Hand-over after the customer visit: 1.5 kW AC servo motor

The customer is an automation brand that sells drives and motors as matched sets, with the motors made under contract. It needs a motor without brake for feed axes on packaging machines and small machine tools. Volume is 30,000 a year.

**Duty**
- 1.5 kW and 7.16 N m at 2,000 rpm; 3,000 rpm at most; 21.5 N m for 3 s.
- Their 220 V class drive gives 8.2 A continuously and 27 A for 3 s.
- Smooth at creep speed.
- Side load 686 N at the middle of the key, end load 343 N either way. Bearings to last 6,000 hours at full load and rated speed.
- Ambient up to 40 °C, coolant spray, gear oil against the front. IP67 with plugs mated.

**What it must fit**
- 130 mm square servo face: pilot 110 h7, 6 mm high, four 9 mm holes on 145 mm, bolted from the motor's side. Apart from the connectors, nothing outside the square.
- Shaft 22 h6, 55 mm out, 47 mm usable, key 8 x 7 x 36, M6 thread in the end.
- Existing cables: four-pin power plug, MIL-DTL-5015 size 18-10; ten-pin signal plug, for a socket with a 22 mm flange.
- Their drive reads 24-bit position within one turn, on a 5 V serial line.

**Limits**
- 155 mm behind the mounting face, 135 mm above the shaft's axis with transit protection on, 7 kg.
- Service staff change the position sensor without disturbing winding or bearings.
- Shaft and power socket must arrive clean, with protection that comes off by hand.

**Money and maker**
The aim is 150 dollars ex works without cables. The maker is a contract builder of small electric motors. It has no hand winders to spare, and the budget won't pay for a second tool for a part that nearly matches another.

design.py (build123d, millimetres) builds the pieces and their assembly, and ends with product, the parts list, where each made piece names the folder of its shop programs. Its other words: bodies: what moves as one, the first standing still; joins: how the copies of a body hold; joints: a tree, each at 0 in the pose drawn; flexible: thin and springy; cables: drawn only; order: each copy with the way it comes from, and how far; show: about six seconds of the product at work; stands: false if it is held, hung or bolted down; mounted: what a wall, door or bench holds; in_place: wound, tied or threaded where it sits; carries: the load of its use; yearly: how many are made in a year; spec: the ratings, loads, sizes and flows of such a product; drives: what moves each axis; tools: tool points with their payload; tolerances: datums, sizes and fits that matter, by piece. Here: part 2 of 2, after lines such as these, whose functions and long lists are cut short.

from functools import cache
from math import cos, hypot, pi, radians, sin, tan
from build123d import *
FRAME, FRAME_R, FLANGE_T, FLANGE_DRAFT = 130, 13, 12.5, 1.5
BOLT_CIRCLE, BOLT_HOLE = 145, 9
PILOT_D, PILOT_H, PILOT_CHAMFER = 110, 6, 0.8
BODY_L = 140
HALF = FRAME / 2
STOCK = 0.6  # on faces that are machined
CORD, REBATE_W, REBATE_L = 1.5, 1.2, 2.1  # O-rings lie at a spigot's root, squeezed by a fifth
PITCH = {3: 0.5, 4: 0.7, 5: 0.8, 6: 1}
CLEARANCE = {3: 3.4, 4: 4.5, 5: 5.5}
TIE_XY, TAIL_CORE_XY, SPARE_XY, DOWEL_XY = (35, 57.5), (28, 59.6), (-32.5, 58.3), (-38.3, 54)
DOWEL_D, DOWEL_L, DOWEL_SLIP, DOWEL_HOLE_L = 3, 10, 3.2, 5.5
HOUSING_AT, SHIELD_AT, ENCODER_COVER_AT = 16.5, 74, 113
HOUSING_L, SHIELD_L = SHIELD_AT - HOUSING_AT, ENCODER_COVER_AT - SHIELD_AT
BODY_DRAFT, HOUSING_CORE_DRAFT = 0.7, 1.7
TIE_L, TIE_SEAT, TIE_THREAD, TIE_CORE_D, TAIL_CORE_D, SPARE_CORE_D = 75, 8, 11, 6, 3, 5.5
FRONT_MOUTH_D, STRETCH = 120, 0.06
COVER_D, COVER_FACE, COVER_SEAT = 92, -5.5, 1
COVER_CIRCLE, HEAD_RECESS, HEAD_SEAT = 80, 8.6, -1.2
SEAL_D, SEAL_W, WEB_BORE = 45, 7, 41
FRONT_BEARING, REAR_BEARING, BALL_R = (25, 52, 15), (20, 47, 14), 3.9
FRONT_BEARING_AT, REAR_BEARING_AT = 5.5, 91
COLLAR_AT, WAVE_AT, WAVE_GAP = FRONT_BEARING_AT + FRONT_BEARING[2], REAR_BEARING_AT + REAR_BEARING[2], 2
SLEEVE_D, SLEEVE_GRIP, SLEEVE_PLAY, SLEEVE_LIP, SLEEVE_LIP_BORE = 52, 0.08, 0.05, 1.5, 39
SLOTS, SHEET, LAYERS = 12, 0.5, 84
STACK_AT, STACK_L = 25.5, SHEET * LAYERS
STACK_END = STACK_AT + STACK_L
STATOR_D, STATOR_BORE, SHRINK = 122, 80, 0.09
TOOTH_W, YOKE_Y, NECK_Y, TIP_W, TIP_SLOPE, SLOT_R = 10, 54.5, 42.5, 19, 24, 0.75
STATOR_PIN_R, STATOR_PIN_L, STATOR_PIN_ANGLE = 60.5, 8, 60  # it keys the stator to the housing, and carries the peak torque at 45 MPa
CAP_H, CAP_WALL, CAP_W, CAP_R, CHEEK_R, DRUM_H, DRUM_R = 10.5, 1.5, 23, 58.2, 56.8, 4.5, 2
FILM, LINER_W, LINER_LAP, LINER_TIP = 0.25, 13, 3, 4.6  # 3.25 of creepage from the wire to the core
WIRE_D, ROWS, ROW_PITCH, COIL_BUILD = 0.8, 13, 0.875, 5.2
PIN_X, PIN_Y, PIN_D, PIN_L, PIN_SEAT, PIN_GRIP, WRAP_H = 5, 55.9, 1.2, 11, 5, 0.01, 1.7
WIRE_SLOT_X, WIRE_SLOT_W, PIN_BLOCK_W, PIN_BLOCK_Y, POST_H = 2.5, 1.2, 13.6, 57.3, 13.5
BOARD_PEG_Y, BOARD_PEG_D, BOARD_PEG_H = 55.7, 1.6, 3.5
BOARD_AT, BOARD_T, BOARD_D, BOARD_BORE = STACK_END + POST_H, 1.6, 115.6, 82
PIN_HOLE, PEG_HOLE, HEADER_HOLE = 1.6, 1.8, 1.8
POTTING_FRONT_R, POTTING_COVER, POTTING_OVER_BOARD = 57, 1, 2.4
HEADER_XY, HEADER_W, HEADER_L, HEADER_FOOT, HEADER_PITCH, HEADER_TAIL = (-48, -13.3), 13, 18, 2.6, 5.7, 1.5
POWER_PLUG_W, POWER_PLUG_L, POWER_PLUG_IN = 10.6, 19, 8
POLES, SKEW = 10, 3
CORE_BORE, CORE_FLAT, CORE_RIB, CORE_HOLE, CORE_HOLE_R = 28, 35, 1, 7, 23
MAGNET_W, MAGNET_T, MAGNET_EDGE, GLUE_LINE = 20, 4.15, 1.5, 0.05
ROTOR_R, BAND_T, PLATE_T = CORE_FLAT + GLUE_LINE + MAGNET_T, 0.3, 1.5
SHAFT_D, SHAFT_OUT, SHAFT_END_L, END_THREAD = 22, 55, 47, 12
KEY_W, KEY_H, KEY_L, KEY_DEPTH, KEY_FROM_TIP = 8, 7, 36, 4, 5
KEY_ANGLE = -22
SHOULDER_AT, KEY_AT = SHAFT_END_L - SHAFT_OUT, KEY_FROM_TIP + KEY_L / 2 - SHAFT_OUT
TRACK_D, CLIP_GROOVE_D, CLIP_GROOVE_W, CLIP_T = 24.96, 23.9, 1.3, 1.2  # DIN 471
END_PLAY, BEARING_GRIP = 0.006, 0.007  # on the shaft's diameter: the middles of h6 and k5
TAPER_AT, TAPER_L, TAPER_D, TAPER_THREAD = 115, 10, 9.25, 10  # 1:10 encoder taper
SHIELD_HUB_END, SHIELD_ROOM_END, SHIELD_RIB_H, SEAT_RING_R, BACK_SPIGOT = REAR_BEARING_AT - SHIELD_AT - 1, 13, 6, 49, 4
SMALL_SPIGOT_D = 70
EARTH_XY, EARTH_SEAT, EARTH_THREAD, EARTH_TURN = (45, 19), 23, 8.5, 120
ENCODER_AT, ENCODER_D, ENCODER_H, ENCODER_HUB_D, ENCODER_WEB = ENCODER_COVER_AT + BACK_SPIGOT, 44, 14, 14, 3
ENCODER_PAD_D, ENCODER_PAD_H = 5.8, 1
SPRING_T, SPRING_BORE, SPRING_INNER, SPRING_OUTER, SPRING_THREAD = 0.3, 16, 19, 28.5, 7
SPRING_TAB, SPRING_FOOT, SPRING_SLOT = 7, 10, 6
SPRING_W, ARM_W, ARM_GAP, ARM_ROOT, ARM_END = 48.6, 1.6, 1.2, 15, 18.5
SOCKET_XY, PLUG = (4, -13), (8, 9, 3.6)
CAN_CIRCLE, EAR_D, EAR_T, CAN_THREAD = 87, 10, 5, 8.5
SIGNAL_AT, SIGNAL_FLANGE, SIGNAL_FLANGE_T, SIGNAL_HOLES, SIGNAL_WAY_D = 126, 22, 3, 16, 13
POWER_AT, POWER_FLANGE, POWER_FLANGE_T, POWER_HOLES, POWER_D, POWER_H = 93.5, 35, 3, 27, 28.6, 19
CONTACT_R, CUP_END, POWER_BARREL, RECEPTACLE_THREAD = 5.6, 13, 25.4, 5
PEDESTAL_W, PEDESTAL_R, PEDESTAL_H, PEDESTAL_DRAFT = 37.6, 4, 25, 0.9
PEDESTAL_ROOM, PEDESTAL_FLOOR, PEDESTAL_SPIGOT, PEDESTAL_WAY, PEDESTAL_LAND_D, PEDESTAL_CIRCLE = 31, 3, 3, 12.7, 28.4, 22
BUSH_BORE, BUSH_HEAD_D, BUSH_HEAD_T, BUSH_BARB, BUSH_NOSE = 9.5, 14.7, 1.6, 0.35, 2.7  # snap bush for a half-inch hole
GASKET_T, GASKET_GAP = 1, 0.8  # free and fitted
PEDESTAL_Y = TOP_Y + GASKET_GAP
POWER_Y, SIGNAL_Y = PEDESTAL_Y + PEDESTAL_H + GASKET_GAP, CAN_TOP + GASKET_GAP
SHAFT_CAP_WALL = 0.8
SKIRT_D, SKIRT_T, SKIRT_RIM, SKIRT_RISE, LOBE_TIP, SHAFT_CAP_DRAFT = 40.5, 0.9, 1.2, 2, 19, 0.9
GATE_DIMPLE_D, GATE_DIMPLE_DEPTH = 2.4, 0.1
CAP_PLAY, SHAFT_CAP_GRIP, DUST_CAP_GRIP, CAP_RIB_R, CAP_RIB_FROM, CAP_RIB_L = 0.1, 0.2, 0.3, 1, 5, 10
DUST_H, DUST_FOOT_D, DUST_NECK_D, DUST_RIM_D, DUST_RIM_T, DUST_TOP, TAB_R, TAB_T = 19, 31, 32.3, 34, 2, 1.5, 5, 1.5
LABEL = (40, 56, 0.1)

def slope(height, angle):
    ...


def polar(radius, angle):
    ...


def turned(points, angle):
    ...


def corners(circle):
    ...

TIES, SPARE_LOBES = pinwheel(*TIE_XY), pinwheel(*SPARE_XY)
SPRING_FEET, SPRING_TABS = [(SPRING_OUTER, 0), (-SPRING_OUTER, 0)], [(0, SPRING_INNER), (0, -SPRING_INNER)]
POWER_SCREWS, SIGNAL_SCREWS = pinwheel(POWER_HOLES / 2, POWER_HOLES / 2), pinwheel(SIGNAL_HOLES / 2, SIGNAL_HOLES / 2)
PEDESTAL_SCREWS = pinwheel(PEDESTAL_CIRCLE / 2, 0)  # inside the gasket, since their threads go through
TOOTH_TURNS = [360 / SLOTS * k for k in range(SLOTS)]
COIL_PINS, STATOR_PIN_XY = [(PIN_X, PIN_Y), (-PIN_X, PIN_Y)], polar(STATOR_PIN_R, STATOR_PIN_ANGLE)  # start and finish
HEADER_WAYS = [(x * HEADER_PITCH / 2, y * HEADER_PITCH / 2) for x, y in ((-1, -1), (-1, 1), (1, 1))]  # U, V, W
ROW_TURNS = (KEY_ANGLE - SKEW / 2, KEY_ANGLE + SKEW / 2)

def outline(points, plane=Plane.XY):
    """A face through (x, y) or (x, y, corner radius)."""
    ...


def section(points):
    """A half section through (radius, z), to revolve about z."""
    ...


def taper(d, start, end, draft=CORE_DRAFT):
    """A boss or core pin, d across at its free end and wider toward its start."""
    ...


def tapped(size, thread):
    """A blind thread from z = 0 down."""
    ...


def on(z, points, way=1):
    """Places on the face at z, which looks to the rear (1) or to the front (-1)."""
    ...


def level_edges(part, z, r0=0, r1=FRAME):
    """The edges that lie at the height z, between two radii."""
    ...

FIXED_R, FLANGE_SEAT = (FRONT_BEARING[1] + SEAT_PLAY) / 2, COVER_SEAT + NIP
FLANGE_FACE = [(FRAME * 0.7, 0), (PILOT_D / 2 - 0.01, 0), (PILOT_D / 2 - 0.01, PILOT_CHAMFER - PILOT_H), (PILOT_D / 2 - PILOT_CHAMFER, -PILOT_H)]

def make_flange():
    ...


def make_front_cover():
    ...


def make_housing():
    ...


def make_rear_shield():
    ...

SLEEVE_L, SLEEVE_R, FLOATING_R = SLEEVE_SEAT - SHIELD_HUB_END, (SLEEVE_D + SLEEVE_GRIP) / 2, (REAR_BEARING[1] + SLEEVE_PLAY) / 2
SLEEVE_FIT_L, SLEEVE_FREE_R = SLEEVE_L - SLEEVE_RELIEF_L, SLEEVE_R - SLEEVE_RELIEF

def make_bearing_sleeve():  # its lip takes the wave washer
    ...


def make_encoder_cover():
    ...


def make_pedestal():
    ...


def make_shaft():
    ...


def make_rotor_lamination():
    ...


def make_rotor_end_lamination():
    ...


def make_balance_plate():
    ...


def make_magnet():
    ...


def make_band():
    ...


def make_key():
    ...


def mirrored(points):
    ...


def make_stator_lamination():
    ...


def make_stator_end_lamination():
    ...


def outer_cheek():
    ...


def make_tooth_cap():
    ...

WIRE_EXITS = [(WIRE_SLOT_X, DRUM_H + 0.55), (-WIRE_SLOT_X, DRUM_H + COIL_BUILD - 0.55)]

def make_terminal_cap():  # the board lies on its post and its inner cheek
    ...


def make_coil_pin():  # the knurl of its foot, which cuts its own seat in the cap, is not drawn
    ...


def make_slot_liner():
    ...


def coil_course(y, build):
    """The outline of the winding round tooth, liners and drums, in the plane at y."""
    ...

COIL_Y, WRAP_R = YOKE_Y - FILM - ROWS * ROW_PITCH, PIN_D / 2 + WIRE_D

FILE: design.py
def make_coil():  # the turns are drawn as one bundle
    with BuildPart() as row:
        extrude(coil_course(0, COIL_BUILD), amount=ROW_PITCH, dir=(0, 1, 0))
        chamfer(row.faces().filter_by(Axis.Y).edges(), 0.3)
    with BuildPart() as coil:
        with Locations([(0, COIL_Y + k * ROW_PITCH, 0) for k in range(ROWS)]):
            add(row.part)
        extrude(coil_course(COIL_Y, 0), amount=ROWS * ROW_PITCH, dir=(0, 1, 0), mode=Mode.SUBTRACT)
        for cheek in (coil.faces().sort_by(Axis.Y)[0], coil.faces().sort_by(Axis.Y)[-1]):
            chamfer(cheek.inner_wires().edges(), 0.35)
        # Start and finish run out through their slots, up, and twice round their pins
        for (x, z), (pin_x, _) in zip(WIRE_EXITS, COIL_PINS):
            low, high = STACK_L / 2 + z, STACK_L / 2 + CAP_H + 0.1
            with BuildLine() as tail:
                FilletPolyline((x, YOKE_Y - 0.8, low), (x, PIN_Y, low), (x, PIN_Y, high + WRAP_H / 2), (pin_x * (1 - 0.9 / PIN_X), PIN_Y, high + WRAP_H / 2), radius=0.6)
            with BuildSketch(Plane((x, YOKE_Y - 0.8, low), z_dir=(0, 1, 0))):
                Circle(WIRE_D / 2)
            sweep(path=tail.wire())
            with BuildSketch(Plane.XY.offset(high)):
                with Locations((pin_x, PIN_Y)):
                    Circle(WRAP_R)
                    Circle(PIN_D / 2, mode=Mode.SUBTRACT)
            extrude(amount=WRAP_H)
    return coil.part


HEADER_PINS = [(HEADER_XY[0] + x, HEADER_XY[1] + y) for x, y in HEADER_WAYS]


def make_connection_board():
    with BuildPart() as board:
        with BuildSketch():
            Circle(BOARD_D / 2)
            Circle(BOARD_BORE / 2, mode=Mode.SUBTRACT)
            with Locations([pin for turn in TOOTH_TURNS for pin in turned(COIL_PINS, turn)]):
                Circle(PIN_HOLE / 2, mode=Mode.SUBTRACT)
            with PolarLocations(BOARD_PEG_Y, SLOTS, 90):
                Circle(PEG_HOLE / 2, mode=Mode.SUBTRACT)
            with Locations(HEADER_PINS):
                Circle(HEADER_HOLE / 2, mode=Mode.SUBTRACT)
        extrude(amount=BOARD_T)
    return board.part


def make_potting():  # poured under vacuum, it fills the slots and covers coil ends, board and joints
    half, side, bore = STACK_L / 2, 180 / SLOTS, STATOR_BORE / 2 + 0.2
    front, board, foot = -half - CAP_H - POTTING_COVER, half + POST_H, -half - CAP_WALL - 0.5
    top = board + BOARD_T + POTTING_OVER_BOARD
    with BuildPart() as tooth:  # the room of one wound tooth
        extrude(coil_course(NECK_Y, COIL_BUILD), amount=YOKE_Y - NECK_Y + 0.2, dir=(0, 1, 0))
        extrude(outline(mirrored([(TIP_W / 2, STATOR_BORE / 2 - 3), (TIP_W / 2, NECK_Y + 0.1)]), Plane.XY.offset(-half - CAP_H)), amount=board + half + CAP_H)
        extrude(outline(mirrored([(LINER_W, YOKE_Y - FILM), (LINER_W, YOKE_Y + 0.1)])), amount=half + LINER_LAP, both=True)
        extrude(outer_cheek(), amount=half + CAP_H, both=True)
        extrude(outline(mirrored([(TOOTH_W / 2, YOKE_Y), (TOOTH_W / 2, CAP_R - 0.3)])), amount=half + CAP_WALL, both=True)
        extrude(outline(mirrored([(slope(YOKE_Y, side), YOKE_Y), (slope(HALF, side), HALF)])), amount=half, both=True)
        extrude(outline(mirrored([(PIN_BLOCK_W / 2, YOKE_Y - 0.1), (PIN_BLOCK_W / 2, PIN_Y + WRAP_R + 0.05)])), amount=board)
        with BuildSketch(Plane.XY.offset(board)):
            with Locations(COIL_PINS):
                Circle(PIN_D / 2)
        extrude(amount=CAP_H - PIN_SEAT + PIN_L - POST_H)
        with BuildSketch(Plane.XY.offset(board)):
            with Locations((0, BOARD_PEG_Y)):
                Circle(BOARD_PEG_D / 2)
        extrude(amount=BOARD_PEG_H)
    with BuildPart() as potting:
        revolve(section([(bore, front), (POTTING_FRONT_R, front), (POTTING_FRONT_R, foot), (CAP_R, foot), (CAP_R, top), (bore, top)]), Axis.Z)
        with BuildSketch(Plane.XY.offset(board)):
            Circle(BOARD_D / 2)
            Circle(BOARD_BORE / 2, mode=Mode.SUBTRACT)
        extrude(amount=BOARD_T, mode=Mode.SUBTRACT)
        with PolarLocations(0, SLOTS):
            add(tooth.part, mode=Mode.SUBTRACT)
        with Locations((*HEADER_XY, board + BOARD_T)):
            add(make_power_header(), mode=Mode.SUBTRACT)
    return potting.part


# ---------------------------------------------------------------- stampings, gaskets and caps


def make_spring_plate():
    """A stiff middle hangs on four slender arms: two from the shield's feet, and two, square to them, from the encoder's tabs.
    It gives along the shaft, and across it with under 300 N/mm, and holds the encoder against turning with 1,500 N m a radian."""
    out, tab, foot, r = SPRING_W / 2, SPRING_TAB / 2, SPRING_FOOT / 2, 0.5
    arm, core, toe, tip = out - ARM_W, out - ARM_W - ARM_GAP, SPRING_OUTER + tab, SPRING_INNER - tab
    half = [(core, -core, 1.5), (core, ARM_ROOT, r), (arm, ARM_ROOT, r), (arm, -foot, 1), (toe, -foot, 2), (toe, foot, 2), (out, foot, 1), (out, ARM_END, 1.5), (core, ARM_END, 1),
            (core, core, 1.5), (tab + ARM_GAP, core, 1), (tab + ARM_GAP, tip - ARM_GAP, 2.5), (-tab - ARM_GAP, tip - ARM_GAP, 2.5), (-tab - ARM_GAP, core, 1),
            (-ARM_ROOT, core, r), (-ARM_ROOT, arm, r), (-tab, arm, 1), (-tab, tip, 1.5), (tab, tip, 1.5), (tab, out, 1), (-ARM_END, out, 1.5), (-ARM_END, core, 1)]
    with BuildPart() as plate:
        with BuildSketch():
            add(outline([*half, *[(-x, -y, radius) for x, y, radius in half]]))
            Circle(SPRING_BORE / 2, mode=Mode.SUBTRACT)
            with Locations(SPRING_TABS):
                Circle(CLEARANCE[3] / 2, mode=Mode.SUBTRACT)
            with Locations(SPRING_FEET):  # to set the encoder's zero
                SlotOverall(SPRING_SLOT, CLEARANCE[3], rotation=90, mode=Mode.SUBTRACT)
        extrude(amount=SPRING_T)
    return plate.part


def gasket(width, radius, bore, screws=()):
    with BuildPart() as sheet:
        with BuildSketch():
            RectangleRounded(width, width, radius)
            Circle(bore / 2, mode=Mode.SUBTRACT)
            if screws:
                with Locations(screws):
                    Circle(3.2 / 2, mode=Mode.SUBTRACT)
        extrude(amount=GASKET_T / 2, both=True)
    return sheet.part


def make_pedestal_gasket():
    return gasket(PEDESTAL_W, PEDESTAL_R, PEDESTAL_LAND_D + 0.6)


def make_power_gasket():
    return gasket(POWER_FLANGE, 3.5, POWER_BARREL + 0.5, POWER_SCREWS)


def make_signal_gasket():
    return gasket(SIGNAL_FLANGE, 2.5, SIGNAL_WAY_D, SIGNAL_SCREWS)


def keyhole(z, radius, tip, width):
    """The shaft cap's section: a round with a lobe over the key."""
    with BuildSketch() as face:
        Circle(radius)
        Rectangle(tip, width, align=(Align.MIN, Align.CENTER))
        fillet(face.vertices().filter_by(lambda v: v.X > 0), 0.4)
    return Plane.XY.offset(z) * face.face()


def grip_ribs(d, closed_end, way):
    """Three round ribs in a cap, whose crests lie on the diameter d; way leads from its closed end to its mouth."""
    with BuildPart() as ribs:
        with PolarLocations(d / 2 + CAP_RIB_R, 3, 60):
            with Locations((0, 0, closed_end + way * (CAP_RIB_FROM + CAP_RIB_L / 2))):
                Cylinder(CAP_RIB_R, CAP_RIB_L)
        chamfer(ribs.edges().filter_by(GeomType.CIRCLE), 0.5)
        Cylinder(d / 2 + 0.7, 4 * SHAFT_END_L, mode=Mode.INTERSECT)
    return ribs.part


def make_shaft_cap():
    """The rim of its skirt is at z = 0, level with the shaft's shoulder."""
    deep, r, rim = SHAFT_END_L, (SHAFT_D + CAP_PLAY) / 2, SKIRT_D / 2 - SKIRT_RIM
    tall = deep + SHAFT_CAP_WALL
    out, room = slope(tall, SHAFT_CAP_DRAFT), slope(deep, 0.6)
    with BuildPart() as cap:
        loft([keyhole(-tall, r + SHAFT_CAP_WALL, LOBE_TIP, KEY_W + CAP_PLAY + 2 * SHAFT_CAP_WALL),
              keyhole(0, r + SHAFT_CAP_WALL + out, LOBE_TIP + out, KEY_W + CAP_PLAY + 2 * (SHAFT_CAP_WALL + out))], ruled=True)
        fillet(cap.faces().sort_by(Axis.Z)[0].edges(), 0.3)
        # The skirt is a shallow cone with a flat rim
        revolve(section([(0, 0), (SKIRT_D / 2, 0), (SKIRT_D / 2 - 0.05, -SKIRT_T), (rim, -SKIRT_T), (r, -SKIRT_T - SKIRT_RISE), (0, -SKIRT_T - SKIRT_RISE)]), Axis.Z)
        add(Solid.make_cone(rim, r, SKIRT_RISE, Plane((0, 0, 0), z_dir=(0, 0, -1))), mode=Mode.SUBTRACT)
        loft([keyhole(-deep, r, LOBE_TIP - SHAFT_CAP_WALL, KEY_W + CAP_PLAY),
              keyhole(0, r + room, LOBE_TIP - SHAFT_CAP_WALL + room, KEY_W + CAP_PLAY + 2 * room)], ruled=True, mode=Mode.SUBTRACT)
        fillet(level_edges(cap, -deep), 0.3)
        add(grip_ribs(SHAFT_D - SHAFT_CAP_GRIP, -deep, 1))
        add(taper(GATE_DIMPLE_D - 0.6, -tall, GATE_DIMPLE_DEPTH - tall, 70), mode=Mode.SUBTRACT)
    return cap.part


def make_dust_cap():
    """The inside of its top is at z = 0, on the receptacle's rim."""
    mouth, r = DUST_TOP - DUST_H, (POWER_D + CAP_PLAY) / 2
    with BuildPart() as cap:
        revolve(section([(0, 0), (r, 0, 0.3), (r + 0.17, mouth + 0.4), (r + 0.3, mouth), (DUST_FOOT_D / 2, mouth), (DUST_NECK_D / 2, DUST_TOP - DUST_RIM_T, 0.3),
                         (DUST_RIM_D / 2, DUST_TOP - DUST_RIM_T), (DUST_RIM_D / 2 - 0.05, DUST_TOP, 0.4), (0, DUST_TOP)]), Axis.Z)
        add(grip_ribs(POWER_D - DUST_CAP_GRIP, 0, -1))
        with BuildPart() as tab:  # to pull it off by
            with BuildSketch(Plane.XZ):
                with Locations((0, DUST_TOP + 0.8)):
                    Circle(TAB_R)
                add(outline(mirrored([(TAB_R + 0.1, 0.5), (TAB_R - 0.05, DUST_TOP + 1.5)])))
            extrude(amount=TAB_T, both=True)
            extrude(outline(mirrored([(TAB_T / 2, 0.5), (TAB_T / 2 - 0.12, 2 * TAB_R)]), Plane.YZ), amount=2 * TAB_R, both=True, mode=Mode.INTERSECT)
    return cap.part


# ---------------------------------------------------------------- bought pieces


def screw(size, length, head, socket=None):
    """head: its half section above the bearing face. socket: across flats and depth, or None for a cross recess."""
    tip, high = 0.12 * size, head[-1][1]
    with BuildPart() as part:
        revolve(section([(0, -length), (size / 2 - tip, -length), (size / 2, tip - length), (size / 2, 0), *head, (0, high)]), Axis.Z)
        with BuildSketch(Plane.XY.offset(high)):
            if socket:
                RegularPolygon(socket[0] / 2, 6, major_radius=False)
            else:
                Rectangle(size, size / 4)
                Rectangle(size / 4, size)
        extrude(amount=-(socket[1] if socket else high * 0.6), mode=Mode.SUBTRACT)
    return part.part


def cap_screw(size, length):
    r, flats = {3: (2.75, 2.5), 4: (3.5, 3), 5: (4.25, 4)}[size]
    return screw(size, length, [(r, 0), (r, 0.9 * size), (0.9 * r, size)], (flats, 0.55 * size))


def pan_screw(size, length):
    r, high = {3: (2.8, 2.4), 4: (4, 3.1)}[size]
    return screw(size, length, [(r, 0), (r, high, high * 0.55), (r / 4, high)])


def make_cover_screw():
    return cap_screw(4, 10)


def make_tie_screw():
    return cap_screw(5, TIE_L)


def make_long_screw():
    return cap_screw(4, 12)


def make_pedestal_screw():
    return cap_screw(3, 8)


def make_receptacle_screw():
    return pan_screw(3, 8)


def make_plate_screw():
    return pan_screw(3, 6)


def make_earth_screw():
    return pan_screw(4, 8)


def dowel_pin(length):
    with BuildPart() as dowel:
        Cylinder(DOWEL_D / 2, length, align=(Align.CENTER, Align.CENTER, Align.MIN))
        chamfer(dowel.edges().filter_by(GeomType.CIRCLE), 0.3)
    return dowel.part


def make_dowel():
    return dowel_pin(DOWEL_L)


def make_stator_pin():
    return dowel_pin(STATOR_PIN_L)


def inner_ring(bore, outside, width):
    with BuildPart() as ring:
        revolve(section([(bore / 2, 0, 0.6), (bore / 2 + 4.3, 0), (bore / 2 + 4.3, width), (bore / 2, width, 0.6)]), Axis.Z)
        with Locations((0, 0, width / 2)):  # raceway
            Torus((bore + outside) / 4, BALL_R + 0.04, mode=Mode.SUBTRACT)
    return ring.part


def outer_ring(bore, outside, width):
    """With its balls and its two sunk seals."""
    lip, land, r = bore / 2 + 4.6, outside / 2 - 4, outside / 2
    with BuildPart() as ring:
        revolve(section([(lip, 0.4), (land, 0.4), (land, 0), (r, 0, 0.6), (r, width, 0.6), (land, width), (land, width - 0.4), (lip, width - 0.4)]), Axis.Z)
        with Locations((0, 0, width / 2)):  # the row of balls
            Torus((bore + outside) / 4, BALL_R)
    return ring.part


def make_front_inner_ring():
    return inner_ring(*FRONT_BEARING)


def make_front_outer_ring():
    return outer_ring(*FRONT_BEARING)


def make_rear_inner_ring():
    return inner_ring(*REAR_BEARING)


def make_rear_outer_ring():
    return outer_ring(*REAR_BEARING)


def make_wave_washer():
    """Four waves that press with 120 N, drawn 0.15 into the bearing and into its seat."""
    thick, waves, steps = 0.5, 4, 32
    swing = (WAVE_GAP + 0.3 - thick) / 2
    rims = [Edge.make_spline([(*polar(r, 360 * k / steps), (WAVE_GAP - thick) / 2 + swing * cos(2 * pi * waves * k / steps)) for k in range(steps)], periodic=True)
            for r in (20, 23)]
    with BuildPart() as washer:
        add(Solid.extrude(Face.make_surface_from_curves(*rims), (0, 0, thick)))
    return washer.part


def make_circlip():
    r = CLIP_GROOVE_D / 2
    with BuildPart() as clip:
        with BuildSketch():
            with Locations((0, -0.6)):
                Circle(r + 2.4)
            with Locations((-3, r + 1.9), (3, r + 1.9)):
                Circle(2.2)
                Circle(1, mode=Mode.SUBTRACT)
            Circle(r, mode=Mode.SUBTRACT)
            Rectangle(1.8, 2 * r, align=(Align.CENTER, Align.MIN), mode=Mode.SUBTRACT)
        extrude(amount=CLIP_T)
    return clip.part


def make_oil_seal():
    """Its open side, with the sprung lip, faces the driven machine's oil."""
    r, lip = SEAL_D / 2 + 0.1, TRACK_D / 2
    with BuildPart() as seal:
        revolve(section([(r - 1.8, 0), (r - 0.4, 0), (r, 0.6), (r, SEAL_W - 0.6), (r - 0.6, SEAL_W), (lip + 0.5, SEAL_W), (lip + 0.8, 4), (lip - 0.2, 2),
                         (lip + 0.8, 0.8), (lip + 2.8, 0.8), (lip + 2.8, 3), (lip + 2, 3.6), (lip + 2, SEAL_W - 1.8), (r - 1.8, SEAL_W - 1.8)]), Axis.Z)
    return seal.part


def o_ring(bore):
    """As it sits, stretched over its spigot."""
    with BuildPart() as ring:
        Torus((bore + CORD) / 2, CORD / 2)
    return ring.part


def make_body_o_ring():
    return o_ring(STATOR_D - 0.5)


def make_flange_o_ring():
    return o_ring(FRONT_MOUTH_D - 0.5)


def make_cover_o_ring():
    return o_ring(SMALL_SPIGOT_D - 0.5)


def make_bearing_o_ring():
    return o_ring(FRONT_BEARING[1] - 0.5)


def make_encoder_body():
    with BuildPart() as body:
        bore = ENCODER_HUB_D / 2 + 0.1
        revolve(section([(bore, ENCODER_PAD_H), (ENCODER_D / 2, ENCODER_PAD_H), (ENCODER_D / 2, ENCODER_H, 1.5), (bore, ENCODER_H)]), Axis.Z)
        with BuildSketch():  # two pads keep it clear of the spring plate's middle
            with Locations(SPRING_TABS):
                Circle(ENCODER_PAD_D / 2)
        extrude(amount=ENCODER_PAD_H)
        with Locations(on(0, SPRING_TABS, -1)):
            add(tapped(3, 6.5), mode=Mode.SUBTRACT)
        with Locations((*SOCKET_XY, ENCODER_H + PLUG[2] / 2 + 0.3)):  # keyed socket, open toward x
            Box(PLUG[0], PLUG[1] + 2, PLUG[2] + 1.6)
        with Locations((SOCKET_XY[0] + 3, SOCKET_XY[1], ENCODER_H + PLUG[2] / 2 + 0.1)):
            add(make_encoder_plug(), mode=Mode.SUBTRACT)
    return body.part


def make_encoder_hub():
    end, r = TAPER_L + 0.5, TAPER_D / 2
    with BuildPart() as hub:
        revolve(section([(r, 0), (ENCODER_HUB_D / 2, 0), (ENCODER_HUB_D / 2, end + ENCODER_WEB), (CLEARANCE[4] / 2, end + ENCODER_WEB),
                         (CLEARANCE[4] / 2, end), (r - end / 20, end)]), Axis.Z)
    return hub.part


def make_encoder_plug():
    with BuildPart() as plug:
        Box(*PLUG)
        with Locations((0, 2, PLUG[2] / 2)):
            Box(PLUG[0], 1.2, 1)
    return plug.part


HEADER_BACK, HEADER_AXIS = -5, HEADER_FOOT + HEADER_W / 2
PLUG_NOSE = HEADER_BACK + HEADER_L - POWER_PLUG_IN


def make_power_header():  # it stands on the board at z = 0, on a foot that lifts its mouth out of the potting
    with BuildPart() as header:
        with Locations((0, HEADER_BACK, HEADER_AXIS)):
            Box(HEADER_W, HEADER_L, HEADER_W, align=(Align.CENTER, Align.MIN, Align.CENTER))
        Box(-2 * HEADER_BACK, -2 * HEADER_BACK, HEADER_FOOT, align=(Align.CENTER, Align.CENTER, Align.MIN))
        with BuildSketch():
            with Locations(HEADER_WAYS):
                Circle(HEADER_HOLE / 2 - 0.15)
        extrude(amount=-BOARD_T - HEADER_TAIL)
        with Locations((0, PLUG_NOSE, HEADER_AXIS)):
            add(make_power_plug(), mode=Mode.SUBTRACT)
    return header.part


def make_power_plug():  # its nose is at y = 0, and a rib keys it
    with BuildPart() as plug:
        Box(POWER_PLUG_W, POWER_PLUG_L, POWER_PLUG_W, align=(Align.CENTER, Align.MIN, Align.CENTER))
        with Locations((2, 0, POWER_PLUG_W / 2)):
            Box(2, POWER_PLUG_L, 1.2, align=(Align.CENTER, Align.MIN, Align.CENTER))
    return plug.part


def receptacle(flange, thick, radius, screws, shell, high, barrel, deep, pins, pin_d):
    """A flanged round receptacle with a keyed shell; its flange's underside is at z = 0."""
    floor, bore = thick + high * 0.3, shell / 2 - 1.8
    with BuildPart() as part:
        with BuildSketch():
            RectangleRounded(flange, flange, radius)
            with Locations(screws):
                Circle(3.2 / 2, mode=Mode.SUBTRACT)
        extrude(amount=thick)
        revolve(section([(0, -deep), (barrel / 2, -deep), (barrel / 2, thick), (shell / 2, thick), (shell / 2, thick + high - 0.6), (shell / 2 - 0.6, thick + high),
                         (bore, thick + high), (bore, floor), (0, floor)]), Axis.Z)
        with BuildSketch(Plane.XY.offset(floor)):
            with Locations(pins):
                Circle(pin_d / 2)
            with Locations((0, bore)):
                Rectangle(pin_d, pin_d)
        extrude(amount=high * 0.55)
    return part.part


POWER_PINS = corners(2 * CONTACT_R)


def make_power_receptacle():
    with BuildPart() as part:
        add(receptacle(POWER_FLANGE, POWER_FLANGE_T, 3.5, POWER_SCREWS, POWER_D, POWER_H, POWER_BARREL, 8, POWER_PINS, 2.4))
        with BuildSketch():  # solder cups
            with Locations(POWER_PINS):
                Circle(1.9)
        extrude(amount=-CUP_END)
    return part.part


def make_signal_receptacle():
    pins = [polar(4.2, 45 * k + 22.5) for k in range(8)] + [(1.3, 0), (-1.3, 0)]
    return receptacle(SIGNAL_FLANGE, SIGNAL_FLANGE_T, 2.5, SIGNAL_SCREWS, 16, 15, SIGNAL_WAY_D - 0.4, 3, pins, 1)


def make_lead_bush():
    """Its head lies on z = 0; the barbs of its four fingers catch under the pedestal's spigot."""
    r, bore, catch = PEDESTAL_WAY / 2, BUSH_BORE / 2, -PEDESTAL_FLOOR - PEDESTAL_SPIGOT - 0.2
    with BuildPart() as bush:
        revolve(section([(bore, BUSH_HEAD_T, 1), (BUSH_HEAD_D / 2, BUSH_HEAD_T, 0.5), (BUSH_HEAD_D / 2, 0), (r - 0.1, 0), (r - 0.1, catch), (r + BUSH_BARB, catch),
                         (r - 0.4, catch - BUSH_NOSE), (bore, catch - BUSH_NOSE, 0.6)]), Axis.Z)
        with BuildSketch(Plane.XY.offset(-1)):
            Rectangle(BUSH_HEAD_D, 1)
            Rectangle(1, BUSH_HEAD_D)
        extrude(amount=catch - BUSH_NOSE, mode=Mode.SUBTRACT)
    return bush.part


LUG_T, LUG_L, WASHER_T = 0.8, 12, 0.5


def make_earth_terminal():
    with BuildPart() as lug:
        with BuildSketch():
            Circle(4)
            Rectangle(LUG_L - 2, 3, align=(Align.MIN, Align.CENTER))
            Circle(2.15, mode=Mode.SUBTRACT)
        extrude(amount=-LUG_T)
        with BuildSketch(Plane.YZ.offset(LUG_L)):
            with Locations((0, -2)):
                Circle(1.9)
        extrude(amount=-5.5)
    return lug.part


def make_earth_washer():  # pressed flat
    with BuildPart() as washer:
        with BuildSketch():
            Circle(9 / 2)
            Circle(4.3 / 2, mode=Mode.SUBTRACT)
        extrude(amount=WASHER_T)
    return washer.part


def make_label():
    with BuildPart() as label:
        with BuildSketch():
            RectangleRounded(*LABEL[:2], 2)
        extrude(amount=LABEL[2])
    return label.part


# ---------------------------------------------------------------- assembly

MOTOR = Plane((0, 0, HALF), x_dir=(-1, 0, 0), z_dir=(0, 1, 0)).location
TURNED_OVER = Rot(0, 180, 0)


def at(station, turn=0):
    return MOTOR * Location((0, 0, station), (0, 0, turn))


def upright(station, height, x=0, y=0):
    return Location((x, station + y, HALF + height))


def world(x, y, station):
    return [-x, station, HALF + y]


STACK_MID, BODY_AT = STACK_AT + STACK_L / 2, ENCODER_AT + SPRING_T
PACK = LAYERS // 2
PACKS = [at(STACK_AT, ROW_TURNS[0]), at(STACK_END, ROW_TURNS[1]) * Rot(180, 0, 0)]
POWER_PLUG_XYZ = (HEADER_XY[0], HEADER_XY[1] + PLUG_NOSE, BOARD_AT + BOARD_T + HEADER_AXIS)
PLUG_XYZ = (SOCKET_XY[0] + 3, SOCKET_XY[1], BODY_AT + ENCODER_H + PLUG[2] / 2 + 0.1)
RECEPTACLE_SCREWS = [*[upright(POWER_AT, POWER_Y + POWER_FLANGE_T, *xy) for xy in POWER_SCREWS],
                     *[upright(SIGNAL_AT, SIGNAL_Y + SIGNAL_FLANGE_T, *xy) for xy in SIGNAL_SCREWS]]
LABEL_PLACE = Location((HALF - slope(HOUSING_L / 2 + STOCK, BODY_DRAFT), HOUSING_AT + HOUSING_L / 2, HALF), (0, 0, -BODY_DRAFT)) * Plane.YZ.location

if __name__ == "__main__":
    stator_lamination, rotor_lamination, coil, magnet = make_stator_lamination(), make_rotor_lamination(), make_coil(), make_magnet()
    stator_end_lamination, rotor_end_lamination = make_stator_end_lamination(), make_rotor_end_lamination()
    tooth_cap, terminal_cap, coil_pin, slot_liner = make_tooth_cap(), make_terminal_cap(), make_coil_pin(), make_slot_liner()
    balance_plate, dowel = make_balance_plate(), make_dowel()
    cover_screw, tie_screw, long_screw = make_cover_screw(), make_tie_screw(), make_long_screw()
    pedestal_screw, receptacle_screw, plate_screw = make_pedestal_screw(), make_receptacle_screw(), make_plate_screw()
    assembly = Compound(children=[
        at(0) * make_flange(),  # Flange-1
        at(0) * make_front_cover(),  # Front cover-1
        at(HOUSING_AT) * make_housing(),  # Housing-1
        at(SHIELD_AT) * make_rear_shield(),  # Rear shield-1
        at(SHIELD_AT + SHIELD_HUB_END) * make_bearing_sleeve(),  # Bearing sleeve-1
        at(ENCODER_COVER_AT) * make_encoder_cover(),  # Encoder cover-1
        upright(POWER_AT, PEDESTAL_Y) * make_pedestal(),  # Pedestal-1

        upright(POWER_AT, PEDESTAL_Y + PEDESTAL_FLOOR) * make_lead_bush(),  # Lead bush-1
        *[at(STACK_AT + k * SHEET, turn) * stator_lamination for turn in TOOTH_TURNS for k in range(LAYERS - 1)],  # Stator lamination
        *[at(STACK_END - SHEET, turn) * stator_end_lamination for turn in TOOTH_TURNS],  # Stator end lamination
        at(STACK_END - STATOR_PIN_L) * Pos(*STATOR_PIN_XY) * make_stator_pin(),  # Stator pin-1
        *[at(STACK_AT, turn) * TURNED_OVER * tooth_cap for turn in TOOTH_TURNS],  # Tooth cap
        *[at(STACK_END, turn) * terminal_cap for turn in TOOTH_TURNS],  # Terminal cap
        *[at(STACK_END + CAP_H - PIN_SEAT, turn) * Pos(*xy) * coil_pin for turn in TOOTH_TURNS for xy in COIL_PINS],  # Coil pin
        *[at(STACK_MID, turn) * side * slot_liner for turn in TOOTH_TURNS for side in (Pos(), TURNED_OVER)],  # Slot liner
        *[at(STACK_MID, turn) * coil for turn in TOOTH_TURNS],  # Coil
        at(BOARD_AT) * make_connection_board(),  # Connection board-1
        at(BOARD_AT + BOARD_T) * Pos(*HEADER_XY) * make_power_header(),  # Power header-1
        MOTOR * Pos(*POWER_PLUG_XYZ) * make_power_plug(),  # Power plug-1
        at(STACK_MID) * make_potting(),  # Potting-1
        at(0, KEY_ANGLE) * make_shaft(),  # Shaft-1
        at(KEY_AT, KEY_ANGLE) * Pos(SHAFT_D / 2 - KEY_DEPTH, 0, 0) * make_key(),  # Key-1
        *[pack * Pos(0, 0, k * SHEET) * rotor_lamination for pack in PACKS for k in range(PACK - 1)],  # Rotor lamination
        *[pack * Pos(0, 0, (PACK - 1) * SHEET) * rotor_end_lamination for pack in PACKS],  # Rotor end lamination
        *[at(STACK_AT + STACK_L * (0.25 + row / 2), 360 / POLES * k + turn) * Pos(CORE_FLAT + GLUE_LINE, 0, 0) * magnet for row, turn in enumerate(ROW_TURNS) for k in range(POLES)],  # Magnet
        *[at(station) * balance_plate for station in (STACK_AT - PLATE_T, STACK_END)],  # Balance plate
        at(STACK_AT - PLATE_T) * make_band(),  # Band-1
        at(FRONT_BEARING_AT) * make_front_inner_ring(),  # Front inner ring-1
        at(FRONT_BEARING_AT) * make_front_outer_ring(),  # Front outer ring-1
        at(REAR_BEARING_AT) * make_rear_inner_ring(),  # Rear inner ring-1
        at(REAR_BEARING_AT) * make_rear_outer_ring(),  # Rear outer ring-1
        at(FRONT_BEARING_AT - CLIP_T) * make_circlip(),  # Circlip-1
        at(WAVE_AT) * make_wave_washer(),  # Wave washer-1
        at(COVER_FACE) * make_oil_seal(),  # Oil seal-1
        at(FLANGE_SEAT + REBATE_L / 2) * make_bearing_o_ring(),  # Bearing O-ring-1
        at(HOUSING_AT + REBATE_L / 2) * make_flange_o_ring(),  # Flange O-ring-1
        at(SHIELD_AT - REBATE_L / 2) * make_body_o_ring(),  # Body O-ring-1
        at(ENCODER_COVER_AT + REBATE_L / 2) * make_cover_o_ring(),  # Cover O-ring-1
        *[at(station - DOWEL_L / 2) * Pos(*DOWEL_XY) * dowel for station in (HOUSING_AT, SHIELD_AT)],  # Dowel
        at(ENCODER_AT) * make_spring_plate(),  # Spring plate-1
        at(BODY_AT) * make_encoder_body(),  # Encoder body-1
        at(TAPER_AT) * make_encoder_hub(),  # Encoder hub-1
        MOTOR * Pos(*PLUG_XYZ) * make_encoder_plug(),  # Encoder plug-1
        upright(POWER_AT, PEDESTAL_Y - GASKET_GAP / 2) * make_pedestal_gasket(),  # Pedestal gasket-1
        upright(POWER_AT, POWER_Y - GASKET_GAP / 2) * make_power_gasket(),  # Power gasket-1
        upright(SIGNAL_AT, SIGNAL_Y - GASKET_GAP / 2) * make_signal_gasket(),  # Signal gasket-1
        upright(POWER_AT, POWER_Y) * make_power_receptacle(),  # Power receptacle-1
        upright(SIGNAL_AT, SIGNAL_Y) * make_signal_receptacle(),  # Signal receptacle-1
        MOTOR * Location((*EARTH_XY, SHIELD_AT + EARTH_SEAT), (0, 0, EARTH_TURN)) * make_earth_terminal(),  # Earth terminal-1
        MOTOR * on(SHIELD_AT + EARTH_SEAT - LUG_T, [EARTH_XY], -1)[0] * make_earth_washer(),  # Earth washer-1
        MOTOR * on(SHIELD_AT + EARTH_SEAT - LUG_T - WASHER_T, [EARTH_XY], -1)[0] * make_earth_screw(),  # Earth screw-1
        *[MOTOR * place * cover_screw for place in on(HEAD_SEAT, corners(COVER_CIRCLE), -1)],  # Cover screw
        *[MOTOR * place * tie_screw for place in on(SHIELD_AT + TIE_SEAT, TIES)],  # Tie screw
        *[MOTOR * place * long_screw for place in on(ENCODER_COVER_AT + EAR_T, corners(CAN_CIRCLE))],  # Encoder cover screw
        at(TAPER_AT + TAPER_L + 0.5 + ENCODER_WEB) * long_screw,  # Hub screw-1
        *[MOTOR * place * plate_screw for place in on(ENCODER_AT, SPRING_TABS, -1) + on(BODY_AT, SPRING_FEET)],  # Plate screw
        *[upright(POWER_AT, PEDESTAL_Y + PEDESTAL_FLOOR, *xy) * pedestal_screw for xy in PEDESTAL_SCREWS],  # Pedestal screw
        *[place * receptacle_screw for place in RECEPTACLE_SCREWS],  # Receptacle screw
        LABEL_PLACE * make_label(),  # Label-1
        at(SHOULDER_AT, KEY_ANGLE) * make_shaft_cap(),  # Shaft cap-1
        upright(POWER_AT, POWER_Y + POWER_FLANGE_T + POWER_H) * make_dust_cap(),  # Dust cap-1
    ])


def named(piece, count, first=1):
    return [f"{piece}-{first + k}" for k in range(count)]


FRONT, REAR, ABOVE = [0, -1, 0], [0, 1, 0], [0, 0, 1]
STACKS = [[*named("Stator lamination", LAYERS - 1, 1 + t * (LAYERS - 1)), f"Stator end lamination-{t + 1}"] for t in range(SLOTS)]
CORES = [[*named("Rotor lamination", PACK - 1, 1 + row * (PACK - 1)), f"Rotor end lamination-{row + 1}"] for row in range(2)]
CAPS = [[f"Tooth cap-{t + 1}", f"Terminal cap-{t + 1}"] for t in range(SLOTS)]
PINS, LINERS = ([named(piece, 2, 1 + 2 * t) for t in range(SLOTS)] for piece in ("Coil pin", "Slot liner"))
COILS, CORE, MAGNETS = named("Coil", SLOTS), CORES[0] + CORES[1], named("Magnet", 2 * POLES)


def put(copies, way=None, travel=None):
    step = {"put": [copies] if isinstance(copies, str) else copies}
    return {**step, "from": way, "travel": travel} if way else step


def outward(angle):
    x, y = polar(1, angle)
    return [-x, 0, y]


def stacked(name, sheets, way):
    """The blanking punch presses each sheet into the one before, so a pack leaves the die whole."""
    return {"group": name, "steps": [put(sheets[-1]), *[put(sheet, way, 5) for sheet in sheets[-2::-1]]]}


def interlocks(sheets):
    return [[a, b, "press"] for a, b in zip(sheets, sheets[1:])]


def wound_tooth(t):
    return {"group": f"tooth {t + 1}", "steps": [
        stacked(f"stack {t + 1}", STACKS[t], FRONT), put(f"@stack {t + 1}"),
        put(CAPS[t][0], FRONT, 10), put(CAPS[t][1], REAR, 10), put(PINS[t], REAR, 15),
        put(LINERS[t][0], outward(TOOTH_TURNS[t]), 15), put(LINERS[t][1], outward(TOOTH_TURNS[t] + 180), 15),
        {"put": [COILS[t]], "in_place": "wound"}]}


def tooth_joins(t):
    stack, following = STACKS[t], STACKS[(t + 1) % SLOTS]
    return [*interlocks(stack),
            *[[stack[k], following[k], "weld"] for k in (*range(0, LAYERS, LAYERS // 4), -1)],
            *[[stack[k], "Housing-1", "glue"] for k in (1, LAYERS // 2, -2)],  # the whole ring is shrunk in with retaining compound
            *[["Potting-1", stack[k], "glue"] for k in (0, -1)],
            *[[COILS[t], piece, "tie"] for piece in CAPS[t] + LINERS[t]], [COILS[t], "Potting-1", "glue"],
            *[join for pin in PINS[t] for join in ([pin, CAPS[t][1], "press"], [pin, COILS[t], "solder"], [pin, "Connection board-1", "solder"])]]


# The power leads are fitted to the open shield, and lie without slack in the channel outside its guard wall.
# The plug goes in while the shield stands 50 off, turned toward it. The signal lead has a loop, so that its cover can be lifted
LEAD_D, BUNDLE, LEAD_BEND, SIGNAL_LOOP_R = 2.6, 0.4, 9, 28
DOWN = [0, 0, -1]


def passing(xy, station, heading):
    """A lead's point and heading in a plane across the shaft."""
    return ["frame", world(*xy, station), outward(heading)]


def through_bush(pin, side, deeper=0):
    """From a solder cup down through the bush, and round into the channel on that side."""
    (x, z), below = pin, PEDESTAL_Y - PEDESTAL_SPIGOT - BUSH_NOSE - deeper
    return [["frame", world(x, POWER_Y - CUP_END, POWER_AT + z), DOWN],
            *[["frame", world(x * BUNDLE, y, POWER_AT + z * BUNDLE), DOWN] for y in (PEDESTAL_Y, below)],
            passing((x * BUNDLE + side * LEAD_BEND, below - LEAD_BEND), POWER_AT + z * BUNDLE, 90 - 90 * side)]


def phase_lead(pin, way):
    x, y, station = POWER_PLUG_XYZ[0] + way[0], POWER_PLUG_XYZ[1] + POWER_PLUG_L, POWER_PLUG_XYZ[2] - way[1]
    return {"d": LEAD_D, "through": [*through_bush(pin, -1, 4 if way[0] > 0 else 0),
                                     passing(polar(hypot(x, y), 135), (station + POWER_AT + pin[1] * BUNDLE) / 2, 225), passing((x, y), station, 270)]}


def earth_lead(pin):
    x, y = polar(LUG_L, EARTH_TURN)
    return {"d": LEAD_D, "through": [*through_bush(pin, 1), passing((EARTH_XY[0] + x, EARTH_XY[1] + y), SHIELD_AT + EARTH_SEAT - 2, EARTH_TURN + 180)]}


def signal_lead():
    (x, y, station), bend = PLUG_XYZ, LEAD_BEND - 1
    x += PLUG[0] / 2
    return {"d": 2.4, "through": [
        ["frame", world(0, SIGNAL_Y - 3, SIGNAL_AT), DOWN], passing((-10, SIGNAL_LOOP_R), SIGNAL_AT, 185),
        passing((-SIGNAL_LOOP_R, 0), SIGNAL_AT + 2, 270), passing((0, y - 2 * bend), station, 0),
        passing((x, y - 2 * bend), station, 0), passing((x + bend, y - bend), station, 90), passing((x, y), station, 180)]}


BLACK, BLACK_STEEL = "#141414 paint", "blackened steel"
POWER_CONNECTOR = "keyed and latched wire-to-board connector, 2 x 2 ways, 5.7 mm pitch, 600 V 23 A"
ENCODER = "24-bit single-turn magnetic and optical encoder 5 V, 44 mm, taper hub 9.25"

product = {
    "name": "AC servo motor 1.5 kW, 130 mm frame",
    "yearly": 30000,
    "pieces": {
        "Flange": {"folder": "flange", "material": "aluminium A380", "finish": "aluminium"},
        "Front cover": {"folder": "front_cover", "material": "aluminium A380", "finish": "cast aluminium"},
        "Housing": {"folder": "housing", "material": "aluminium A380", "finish": BLACK},
        "Rear shield": {"folder": "rear_shield", "material": "aluminium A380", "finish": BLACK},
        "Encoder cover": {"folder": "encoder_cover", "material": "aluminium A380", "finish": BLACK},
        "Pedestal": {"folder": "pedestal", "material": "aluminium A380", "finish": BLACK},
        "Bearing sleeve": {"folder": "bearing_sleeve", "material": "structural steel S355", "finish": "steel"},
        "Shaft": {"folder": "shaft", "material": "steel C45", "finish": "steel"},
        "Stator lamination": {"folder": "stator_lamination", "material": "electrical steel M400-50A", "finish": "steel"},
        "Stator end lamination": {"folder": "stator_end_lamination", "material": "electrical steel M400-50A", "finish": "steel"},
        "Rotor lamination": {"folder": "rotor_lamination", "material": "electrical steel M400-50A", "finish": "steel"},
        "Rotor end lamination": {"folder": "rotor_end_lamination", "material": "electrical steel M400-50A", "finish": "steel"},
        "Tooth cap": {"folder": "tooth_cap", "material": "PPS-GF40", "finish": "#e6dfc8 plastic"},
        "Terminal cap": {"folder": "terminal_cap", "material": "PPS-GF40", "finish": "#e6dfc8 plastic"},
        "Slot liner": {"folder": "slot_liner", "material": "PET", "finish": "white plastic"},
        "Connection board": {"folder": "connection_board", "material": "FR4", "finish": "green plastic"},
        "Balance plate": {"folder": "balance_plate", "material": "stainless steel 304", "finish": "stainless steel"},
        "Spring plate": {"folder": "spring_plate", "material": "stainless spring steel 301", "finish": "stainless steel"},
        "Pedestal gasket": {"folder": "pedestal_gasket", "material": "rubber NBR", "finish": "black rubber"},
        "Power gasket": {"folder": "power_gasket", "material": "rubber NBR", "finish": "black rubber"},
        "Signal gasket": {"folder": "signal_gasket", "material": "rubber NBR", "finish": "black rubber"},
        "Shaft cap": {"folder": "shaft_cap", "material": "PP", "finish": "#1274b0 plastic", "flexible": True},
        "Dust cap": {"folder": "dust_cap", "material": "LDPE", "finish": "black plastic", "flexible": True},
        "Coil": {"bought": "enamelled copper winding wire 0.8 mm, class F, 78 turns", "material": "copper", "finish": "copper", "grams": 47},
        "Coil pin": {"bought": "tinned terminal pin 1.2 x 11, its foot knurled", "material": "phosphor bronze", "finish": "tin", "grams": 0.11},
        "Potting": {"bought": "epoxy potting resin, class F", "material": "epoxy resin", "finish": "clear", "grams": 153},
        "Magnet": {"bought": "sintered NdFeB magnet N45UH, loaf 20 x 4.15 x 21, nickel plated", "material": "NdFeB", "finish": "nickel", "grams": 10.3},
        "Band": {"bought": "resin-impregnated glass banding tape 0.3 mm", "material": "glass fibre tape", "finish": "#d8cf9c plastic", "grams": 6},
        "Key": {"bought": "parallel key DIN 6885 A 8x7x36", "material": "steel C45", "finish": "steel", "grams": 15},
        "Front inner ring": {"bought": "ball bearing 6205-2RS C3", "material": "bearing steel 100Cr6", "finish": "steel", "grams": 40},
        "Front outer ring": {"bought": "ball bearing 6205-2RS C3", "material": "bearing steel 100Cr6", "finish": "steel", "grams": 88},
        "Rear inner ring": {"bought": "ball bearing 6204-2RS C3", "material": "bearing steel 100Cr6", "finish": "steel", "grams": 32},
        "Rear outer ring": {"bought": "ball bearing 6204-2RS C3", "material": "bearing steel 100Cr6", "finish": "steel", "grams": 74},
        "Circlip": {"bought": "circlip DIN 471 25x1.2", "material": "spring steel", "finish": BLACK_STEEL, "flexible": True, "grams": 2},
        "Wave washer": {"bought": "bearing preload wave washer 40 x 46 x 0.5, four waves, 3 high when free", "material": "spring steel", "finish": BLACK_STEEL,
                        "flexible": True, "grams": 1.6},
        "Oil seal": {"bought": "radial shaft seal 25x45x7 FKM with garter spring", "material": "rubber FKM", "finish": "#40201c rubber", "grams": 12},
        "Bearing O-ring": {"bought": "ORING 51x1.5"},
        "Flange O-ring": {"bought": "ORING 118x1.5"},
        "Body O-ring": {"bought": "ORING 120x1.5"},
        "Cover O-ring": {"bought": "ORING 69x1.5"},
        "Dowel": {"bought": "ISO2338 3x10"},
        "Stator pin": {"bought": f"ISO2338 3x{STATOR_PIN_L}"},
        "Encoder body": {"bought": ENCODER, "material": "aluminium", "finish": "black plastic", "grams": 55,
                         "threads": [{"male": False, "d": 3, "pitch": PITCH[3], "from": [x, y, 0], "to": [x, y, 6.5]} for x, y in SPRING_TABS]},
        "Encoder hub": {"bought": ENCODER, "material": "stainless steel 303", "finish": "stainless steel", "grams": 15},
        "Encoder plug": {"bought": "keyed crimp plug, 5 ways, 1.25 mm pitch", "material": "PA6", "finish": "white plastic", "grams": 0.4},
        "Power receptacle": {"bought": "waterproof connector CE05-2A18-10PD, IP67, 4 pins, 250 V 23 A, earth pin D bonded to the shell",
                             "material": "aluminium", "finish": BLACK, "grams": 32},
        "Power header": {"bought": f"header of a {POWER_CONNECTOR}", "material": "PPS-GF40", "finish": "black plastic", "grams": 4},
        "Power plug": {"bought": f"crimp plug of a {POWER_CONNECTOR}", "material": "PA6-GF30 V0", "finish": "black plastic", "grams": 3},
        "Signal receptacle": {"bought": "round panel connector, 10 pins, IP67, 30 V 2 A", "material": "zinc", "finish": "nickel", "grams": 18},
        "Lead bush": {"bought": "snap bush for a hole of 12.7 in a wall to 6.2, bore 9.5", "material": "PA6", "finish": "black plastic", "flexible": True, "grams": 0.6},
        "Earth terminal": {"bought": "crimp ring terminal M4 for 1.5 mm2", "material": "copper", "finish": "tin", "grams": 1},
        "Label": {"bought": "self-adhesive polyester rating label 40 x 56", "material": "PET", "finish": "silver plastic", "grams": 0.3},
        "Cover screw": {"bought": "ISO4762 M4x10", "finish": BLACK_STEEL},
        "Tie screw": {"bought": f"ISO4762 M5x{TIE_L}", "finish": BLACK_STEEL},
        "Encoder cover screw": {"bought": "ISO4762 M4x12", "finish": BLACK_STEEL},
        "Hub screw": {"bought": "ISO4762 M4x12", "finish": BLACK_STEEL},
        "Plate screw": {"bought": "ISO7045 M3x6"},
        "Earth screw": {"bought": "ISO7045 M4x8"},
        "Earth washer": {"bought": "DIN137 M4"},
        "Pedestal screw": {"bought": "ISO4762 M3x8"},
        "Receptacle screw": {"bought": "ISO7045 M3x8", "finish": BLACK_STEEL},
    },
    "bodies": {
        "frame": ["Flange-1"],
        "rotor": ["Shaft-1", "Key-1", *CORE, *MAGNETS, *named("Balance plate", 2), "Band-1", "Front inner ring-1", "Rear inner ring-1", "Circlip-1",
                  "Encoder hub-1", "Hub screw-1", "Shaft cap-1"],
    },
    "joins": [
        *[join for t in range(SLOTS) for join in tooth_joins(t)],
        *interlocks(CORES[0]), *interlocks(CORES[1]),
        *[[piece, "Shaft-1", "press"] for piece in [*CORE, *named("Balance plate", 2), "Front inner ring-1", "Rear inner ring-1", "Key-1"]],
        *[[magnet, CORES[k // POLES][PACK // 2], "glue"] for k, magnet in enumerate(MAGNETS)],
        *[["Band-1", plate, "glue"] for plate in named("Balance plate", 2)],
        ["Bearing sleeve-1", "Rear shield-1", "press"],
        ["Power header-1", "Connection board-1", "solder"],
        ["Circlip-1", "Shaft-1", "snap"],
        ["Lead bush-1", "Pedestal-1", "snap"],
        ["Oil seal-1", "Front cover-1", "press"],
        ["Power plug-1", "Power header-1", "press"], ["Encoder plug-1", "Encoder body-1", "press"],  # they hold by their latches
        # The shipping caps are pushed on by hand, and are pulled off before the motor is coupled and plugged in
        ["Shaft cap-1", "Shaft-1", "press"],
        ["Dust cap-1", "Power receptacle-1", "press"],
        ["Label-1", "Housing-1", "glue"],
    ],
    "joints": [{"name": "shaft", "type": "hinge", "on": "frame", "moves": "rotor", "at": world(0, 0, 0), "axis": FRONT}],
    "drives": [{"joint": "shaft", "by": ["Coil-1", "Magnet-1"], "rated": 7.16, "peak": 21.5, "speed": 18000, "brake": False}],
    "tools": [{"on": "Shaft-1", "at": world(0, 0, KEY_AT), "payload_kg": 70}],
    # Supply. The servo drive stands in its own cabinet, and holds the fuses, the stop circuit, the overload cut-out and the dynamic brake.
    #   Power: three phases from the drive's inverter, 220 V class, 8.2 A rated and 27 A for 3 s. Pins A (U), B (V), C (W) of the power receptacle,
    #     three leads of 1.5 mm2, keyed plug, header, connection board, twelve coils, star point.
    #     The pins are lettered clockwise from the key. U, V, W in turn run the shaft clockwise, seen from its end (IEC 60034-8).
    #   Earth: pin D, which also earths the receptacle's shell, a lead of 1.5 mm2, ring terminal, its own M4 screw and spring washer in the rear shield.
    #     That seat and the joint faces, which carry earth to the other castings, are masked from the paint.
    #   Encoder: 5 V, 0.15 A from the drive, and one RS-485 pair back to it. Signal receptacle, shielded lead of four cores, keyed plug.
    "cables": [
        {**phase_lead(POWER_PINS[1], HEADER_WAYS[0]), "finish": "red rubber"},
        {**phase_lead(POWER_PINS[2], HEADER_WAYS[1]), "finish": "white rubber"},
        {**phase_lead(POWER_PINS[3], HEADER_WAYS[2]), "finish": "black rubber"},
        {**earth_lead(POWER_PINS[0]), "finish": "green rubber"},
        {**signal_lead(), "finish": "grey rubber"},
    ],
    "order": [
        put("Housing-1"),
        {"group": "stator", "steps": [
            *[step for t in range(SLOTS) for step in (wound_tooth(t), put(f"@tooth {t + 1}", REAR, 75))],
            {"group": "board", "steps": [put("Connection board-1"), put("Power header-1", REAR, 10)]}, put("@board", REAR, 10),
            {"put": ["Potting-1"], "in_place": "poured"}, put("Stator pin-1", REAR, 30)]},
        put("@stator", REAR, 65),  # into the heated housing, as far as its step
        put("Dowel-1", FRONT, 10), put("Dowel-2", REAR, 10),
        {"group": "rotor", "steps": [
            put("Shaft-1"), put("Balance plate-1", REAR, 105),
            stacked("front pack", CORES[0], FRONT), put("@front pack", REAR, 105), stacked("rear pack", CORES[1], REAR), put("@rear pack", REAR, 85),
            *[put(piece, outward(360 / POLES * k + ROW_TURNS[k // POLES]), 10) for k, piece in enumerate(MAGNETS)],
            put("Balance plate-2", REAR, 60), {"put": ["Band-1"], "in_place": "wound"}, put(["Rear inner ring-1", "Rear outer ring-1"], REAR, 40)]},
        # The rotor is pressed into its front bearing in the open, away from the stator's pull
        {"group": "drive end", "steps": [
            put("Flange-1"), put(["Front outer ring-1", "Front inner ring-1"], FRONT, 30),
            {"group": "front cover", "steps": [put("Front cover-1"), {"put": ["Bearing O-ring-1"], "in_place": "opened"}]},
            put("@front cover", FRONT, 20), put(named("Cover screw", 4), FRONT, 20),
            put("@rotor", REAR, 85), put("Circlip-1", FRONT, 65), put("Oil seal-1", FRONT, 60), {"put": ["Flange O-ring-1"], "in_place": "opened"}]},
        put("@drive end", FRONT, 115),  # between centres in both ends of the shaft, which keep the magnets off the teeth until the shield is on
        put("Power plug-1", ABOVE, 15),
        {"group": "rear shield", "steps": [
            put("Rear shield-1"), put("Bearing sleeve-1", FRONT, 45),
            put("Pedestal gasket-1", ABOVE, 10), put("Pedestal-1", ABOVE, 10), put("Lead bush-1", ABOVE, 35), put(named("Pedestal screw", 4), ABOVE, 35),
            put("Power gasket-1", ABOVE, 10), put("Power receptacle-1", ABOVE, 20), put(named("Receptacle screw", 4), ABOVE, 25),
            put("Earth terminal-1", FRONT, 35), put("Earth washer-1", FRONT, 35), put("Earth screw-1", FRONT, 40), put("Wave washer-1", FRONT, 40),
            {"put": ["Body O-ring-1"], "in_place": "opened"}, {"put": ["Cover O-ring-1"], "in_place": "opened"}]},
        put("@rear shield", REAR, 60), put(named("Tie screw", 4), REAR, TIE_L + SHIELD_L),
        {"group": "encoder", "steps": [put(["Encoder body-1", "Encoder hub-1"]), put("Spring plate-1", FRONT, 10), put(named("Plate screw", 2), FRONT, 10)]},
        put("@encoder", REAR, 20), put("Hub screw-1", REAR, 20), put(named("Plate screw", 2, 3), REAR, 30), put("Encoder plug-1", outward(0), 25),
        {"group": "encoder cover", "steps": [
            put("Encoder cover-1"), put("Signal gasket-1", ABOVE, 10), put("Signal receptacle-1", ABOVE, 10), put(named("Receptacle screw", 4, 5), ABOVE, 15)]},
        put("@encoder cover", REAR, 30), put(named("Encoder cover screw", 4), REAR, 35),
        put("Key-1", outward(KEY_ANGLE), 10), put("Label-1", [1, 0, 0], 5), put("Shaft cap-1", FRONT, 50), put("Dust cap-1", ABOVE, 25),
    ],
    "show": [
        {"move": {"shaft": 90}, "seconds": 0.6}, {"move": {"shaft": 180}, "seconds": 0.6}, {"move": {"shaft": 270}, "seconds": 0.6},
        {"move": {"shaft": 360}, "seconds": 0.6}, {"move": {"shaft": -360}, "seconds": 1.6}, {"move": {"shaft": 1080}, "seconds": 2.5, "steady": True},
    ],
    # These fits are drawn at the middles of their bands: shaft end h6, journals k5, pilot h7, front seat J6, and the sleeve with its seat
    "tolerances": {
        "Shaft": {"features": [{"at": [0, (SHAFT_D - END_PLAY) / 2, KEY_AT], "size": "js6"},
                               {"at": [0, (FRONT_BEARING[0] + BEARING_GRIP) / 2, (FRONT_BEARING_AT + COLLAR_AT) / 2], "size": "js5"},
                               {"at": [0, (REAR_BEARING[0] + BEARING_GRIP) / 2, (REAR_BEARING_AT + WAVE_AT) / 2], "size": "js5"}]},
        "Flange": {"features": [{"at": [0, FLANGE_FACE[1][0], -PILOT_H / 2], "size": [-0.015, 0.02]},
                                {"at": [0, FIXED_R, (FRONT_BEARING_AT + COLLAR_AT) / 2], "size": "JS6"}]},
        "Rear shield": {"features": [{"at": [0, SLEEVE_D / 2, SHIELD_HUB_END + SLEEVE_FIT_L / 2], "size": "JS6"}]},
        "Bearing sleeve": {"features": [{"at": [0, SLEEVE_R, SLEEVE_FIT_L / 2], "size": "js6"}, {"at": [0, FLOATING_R, SLEEVE_FIT_L / 2], "size": "JS6"}]},
    },
    "stands": False,
    "mounted": ["Flange-1"],
    "carries": [{"on": ["Shaft-1"], "newtons": 686}],
    "spec": {
        "size": [FRAME, BODY_L + SHAFT_OUT, 185], "grams": 6000, "volts": 220, "watts": 1500, "ip": 67,
        "mates": [["Flange-1", f"PCD {BOLT_CIRCLE}"], ["Shaft-1", "M6"]],
        "loads": [{"on": "Shaft-1", "newtons": 343, "way": REAR, "at": world(0, 0, -SHAFT_OUT)}, {"joint": "shaft", "newton_metres": 21.5}],
    },
}
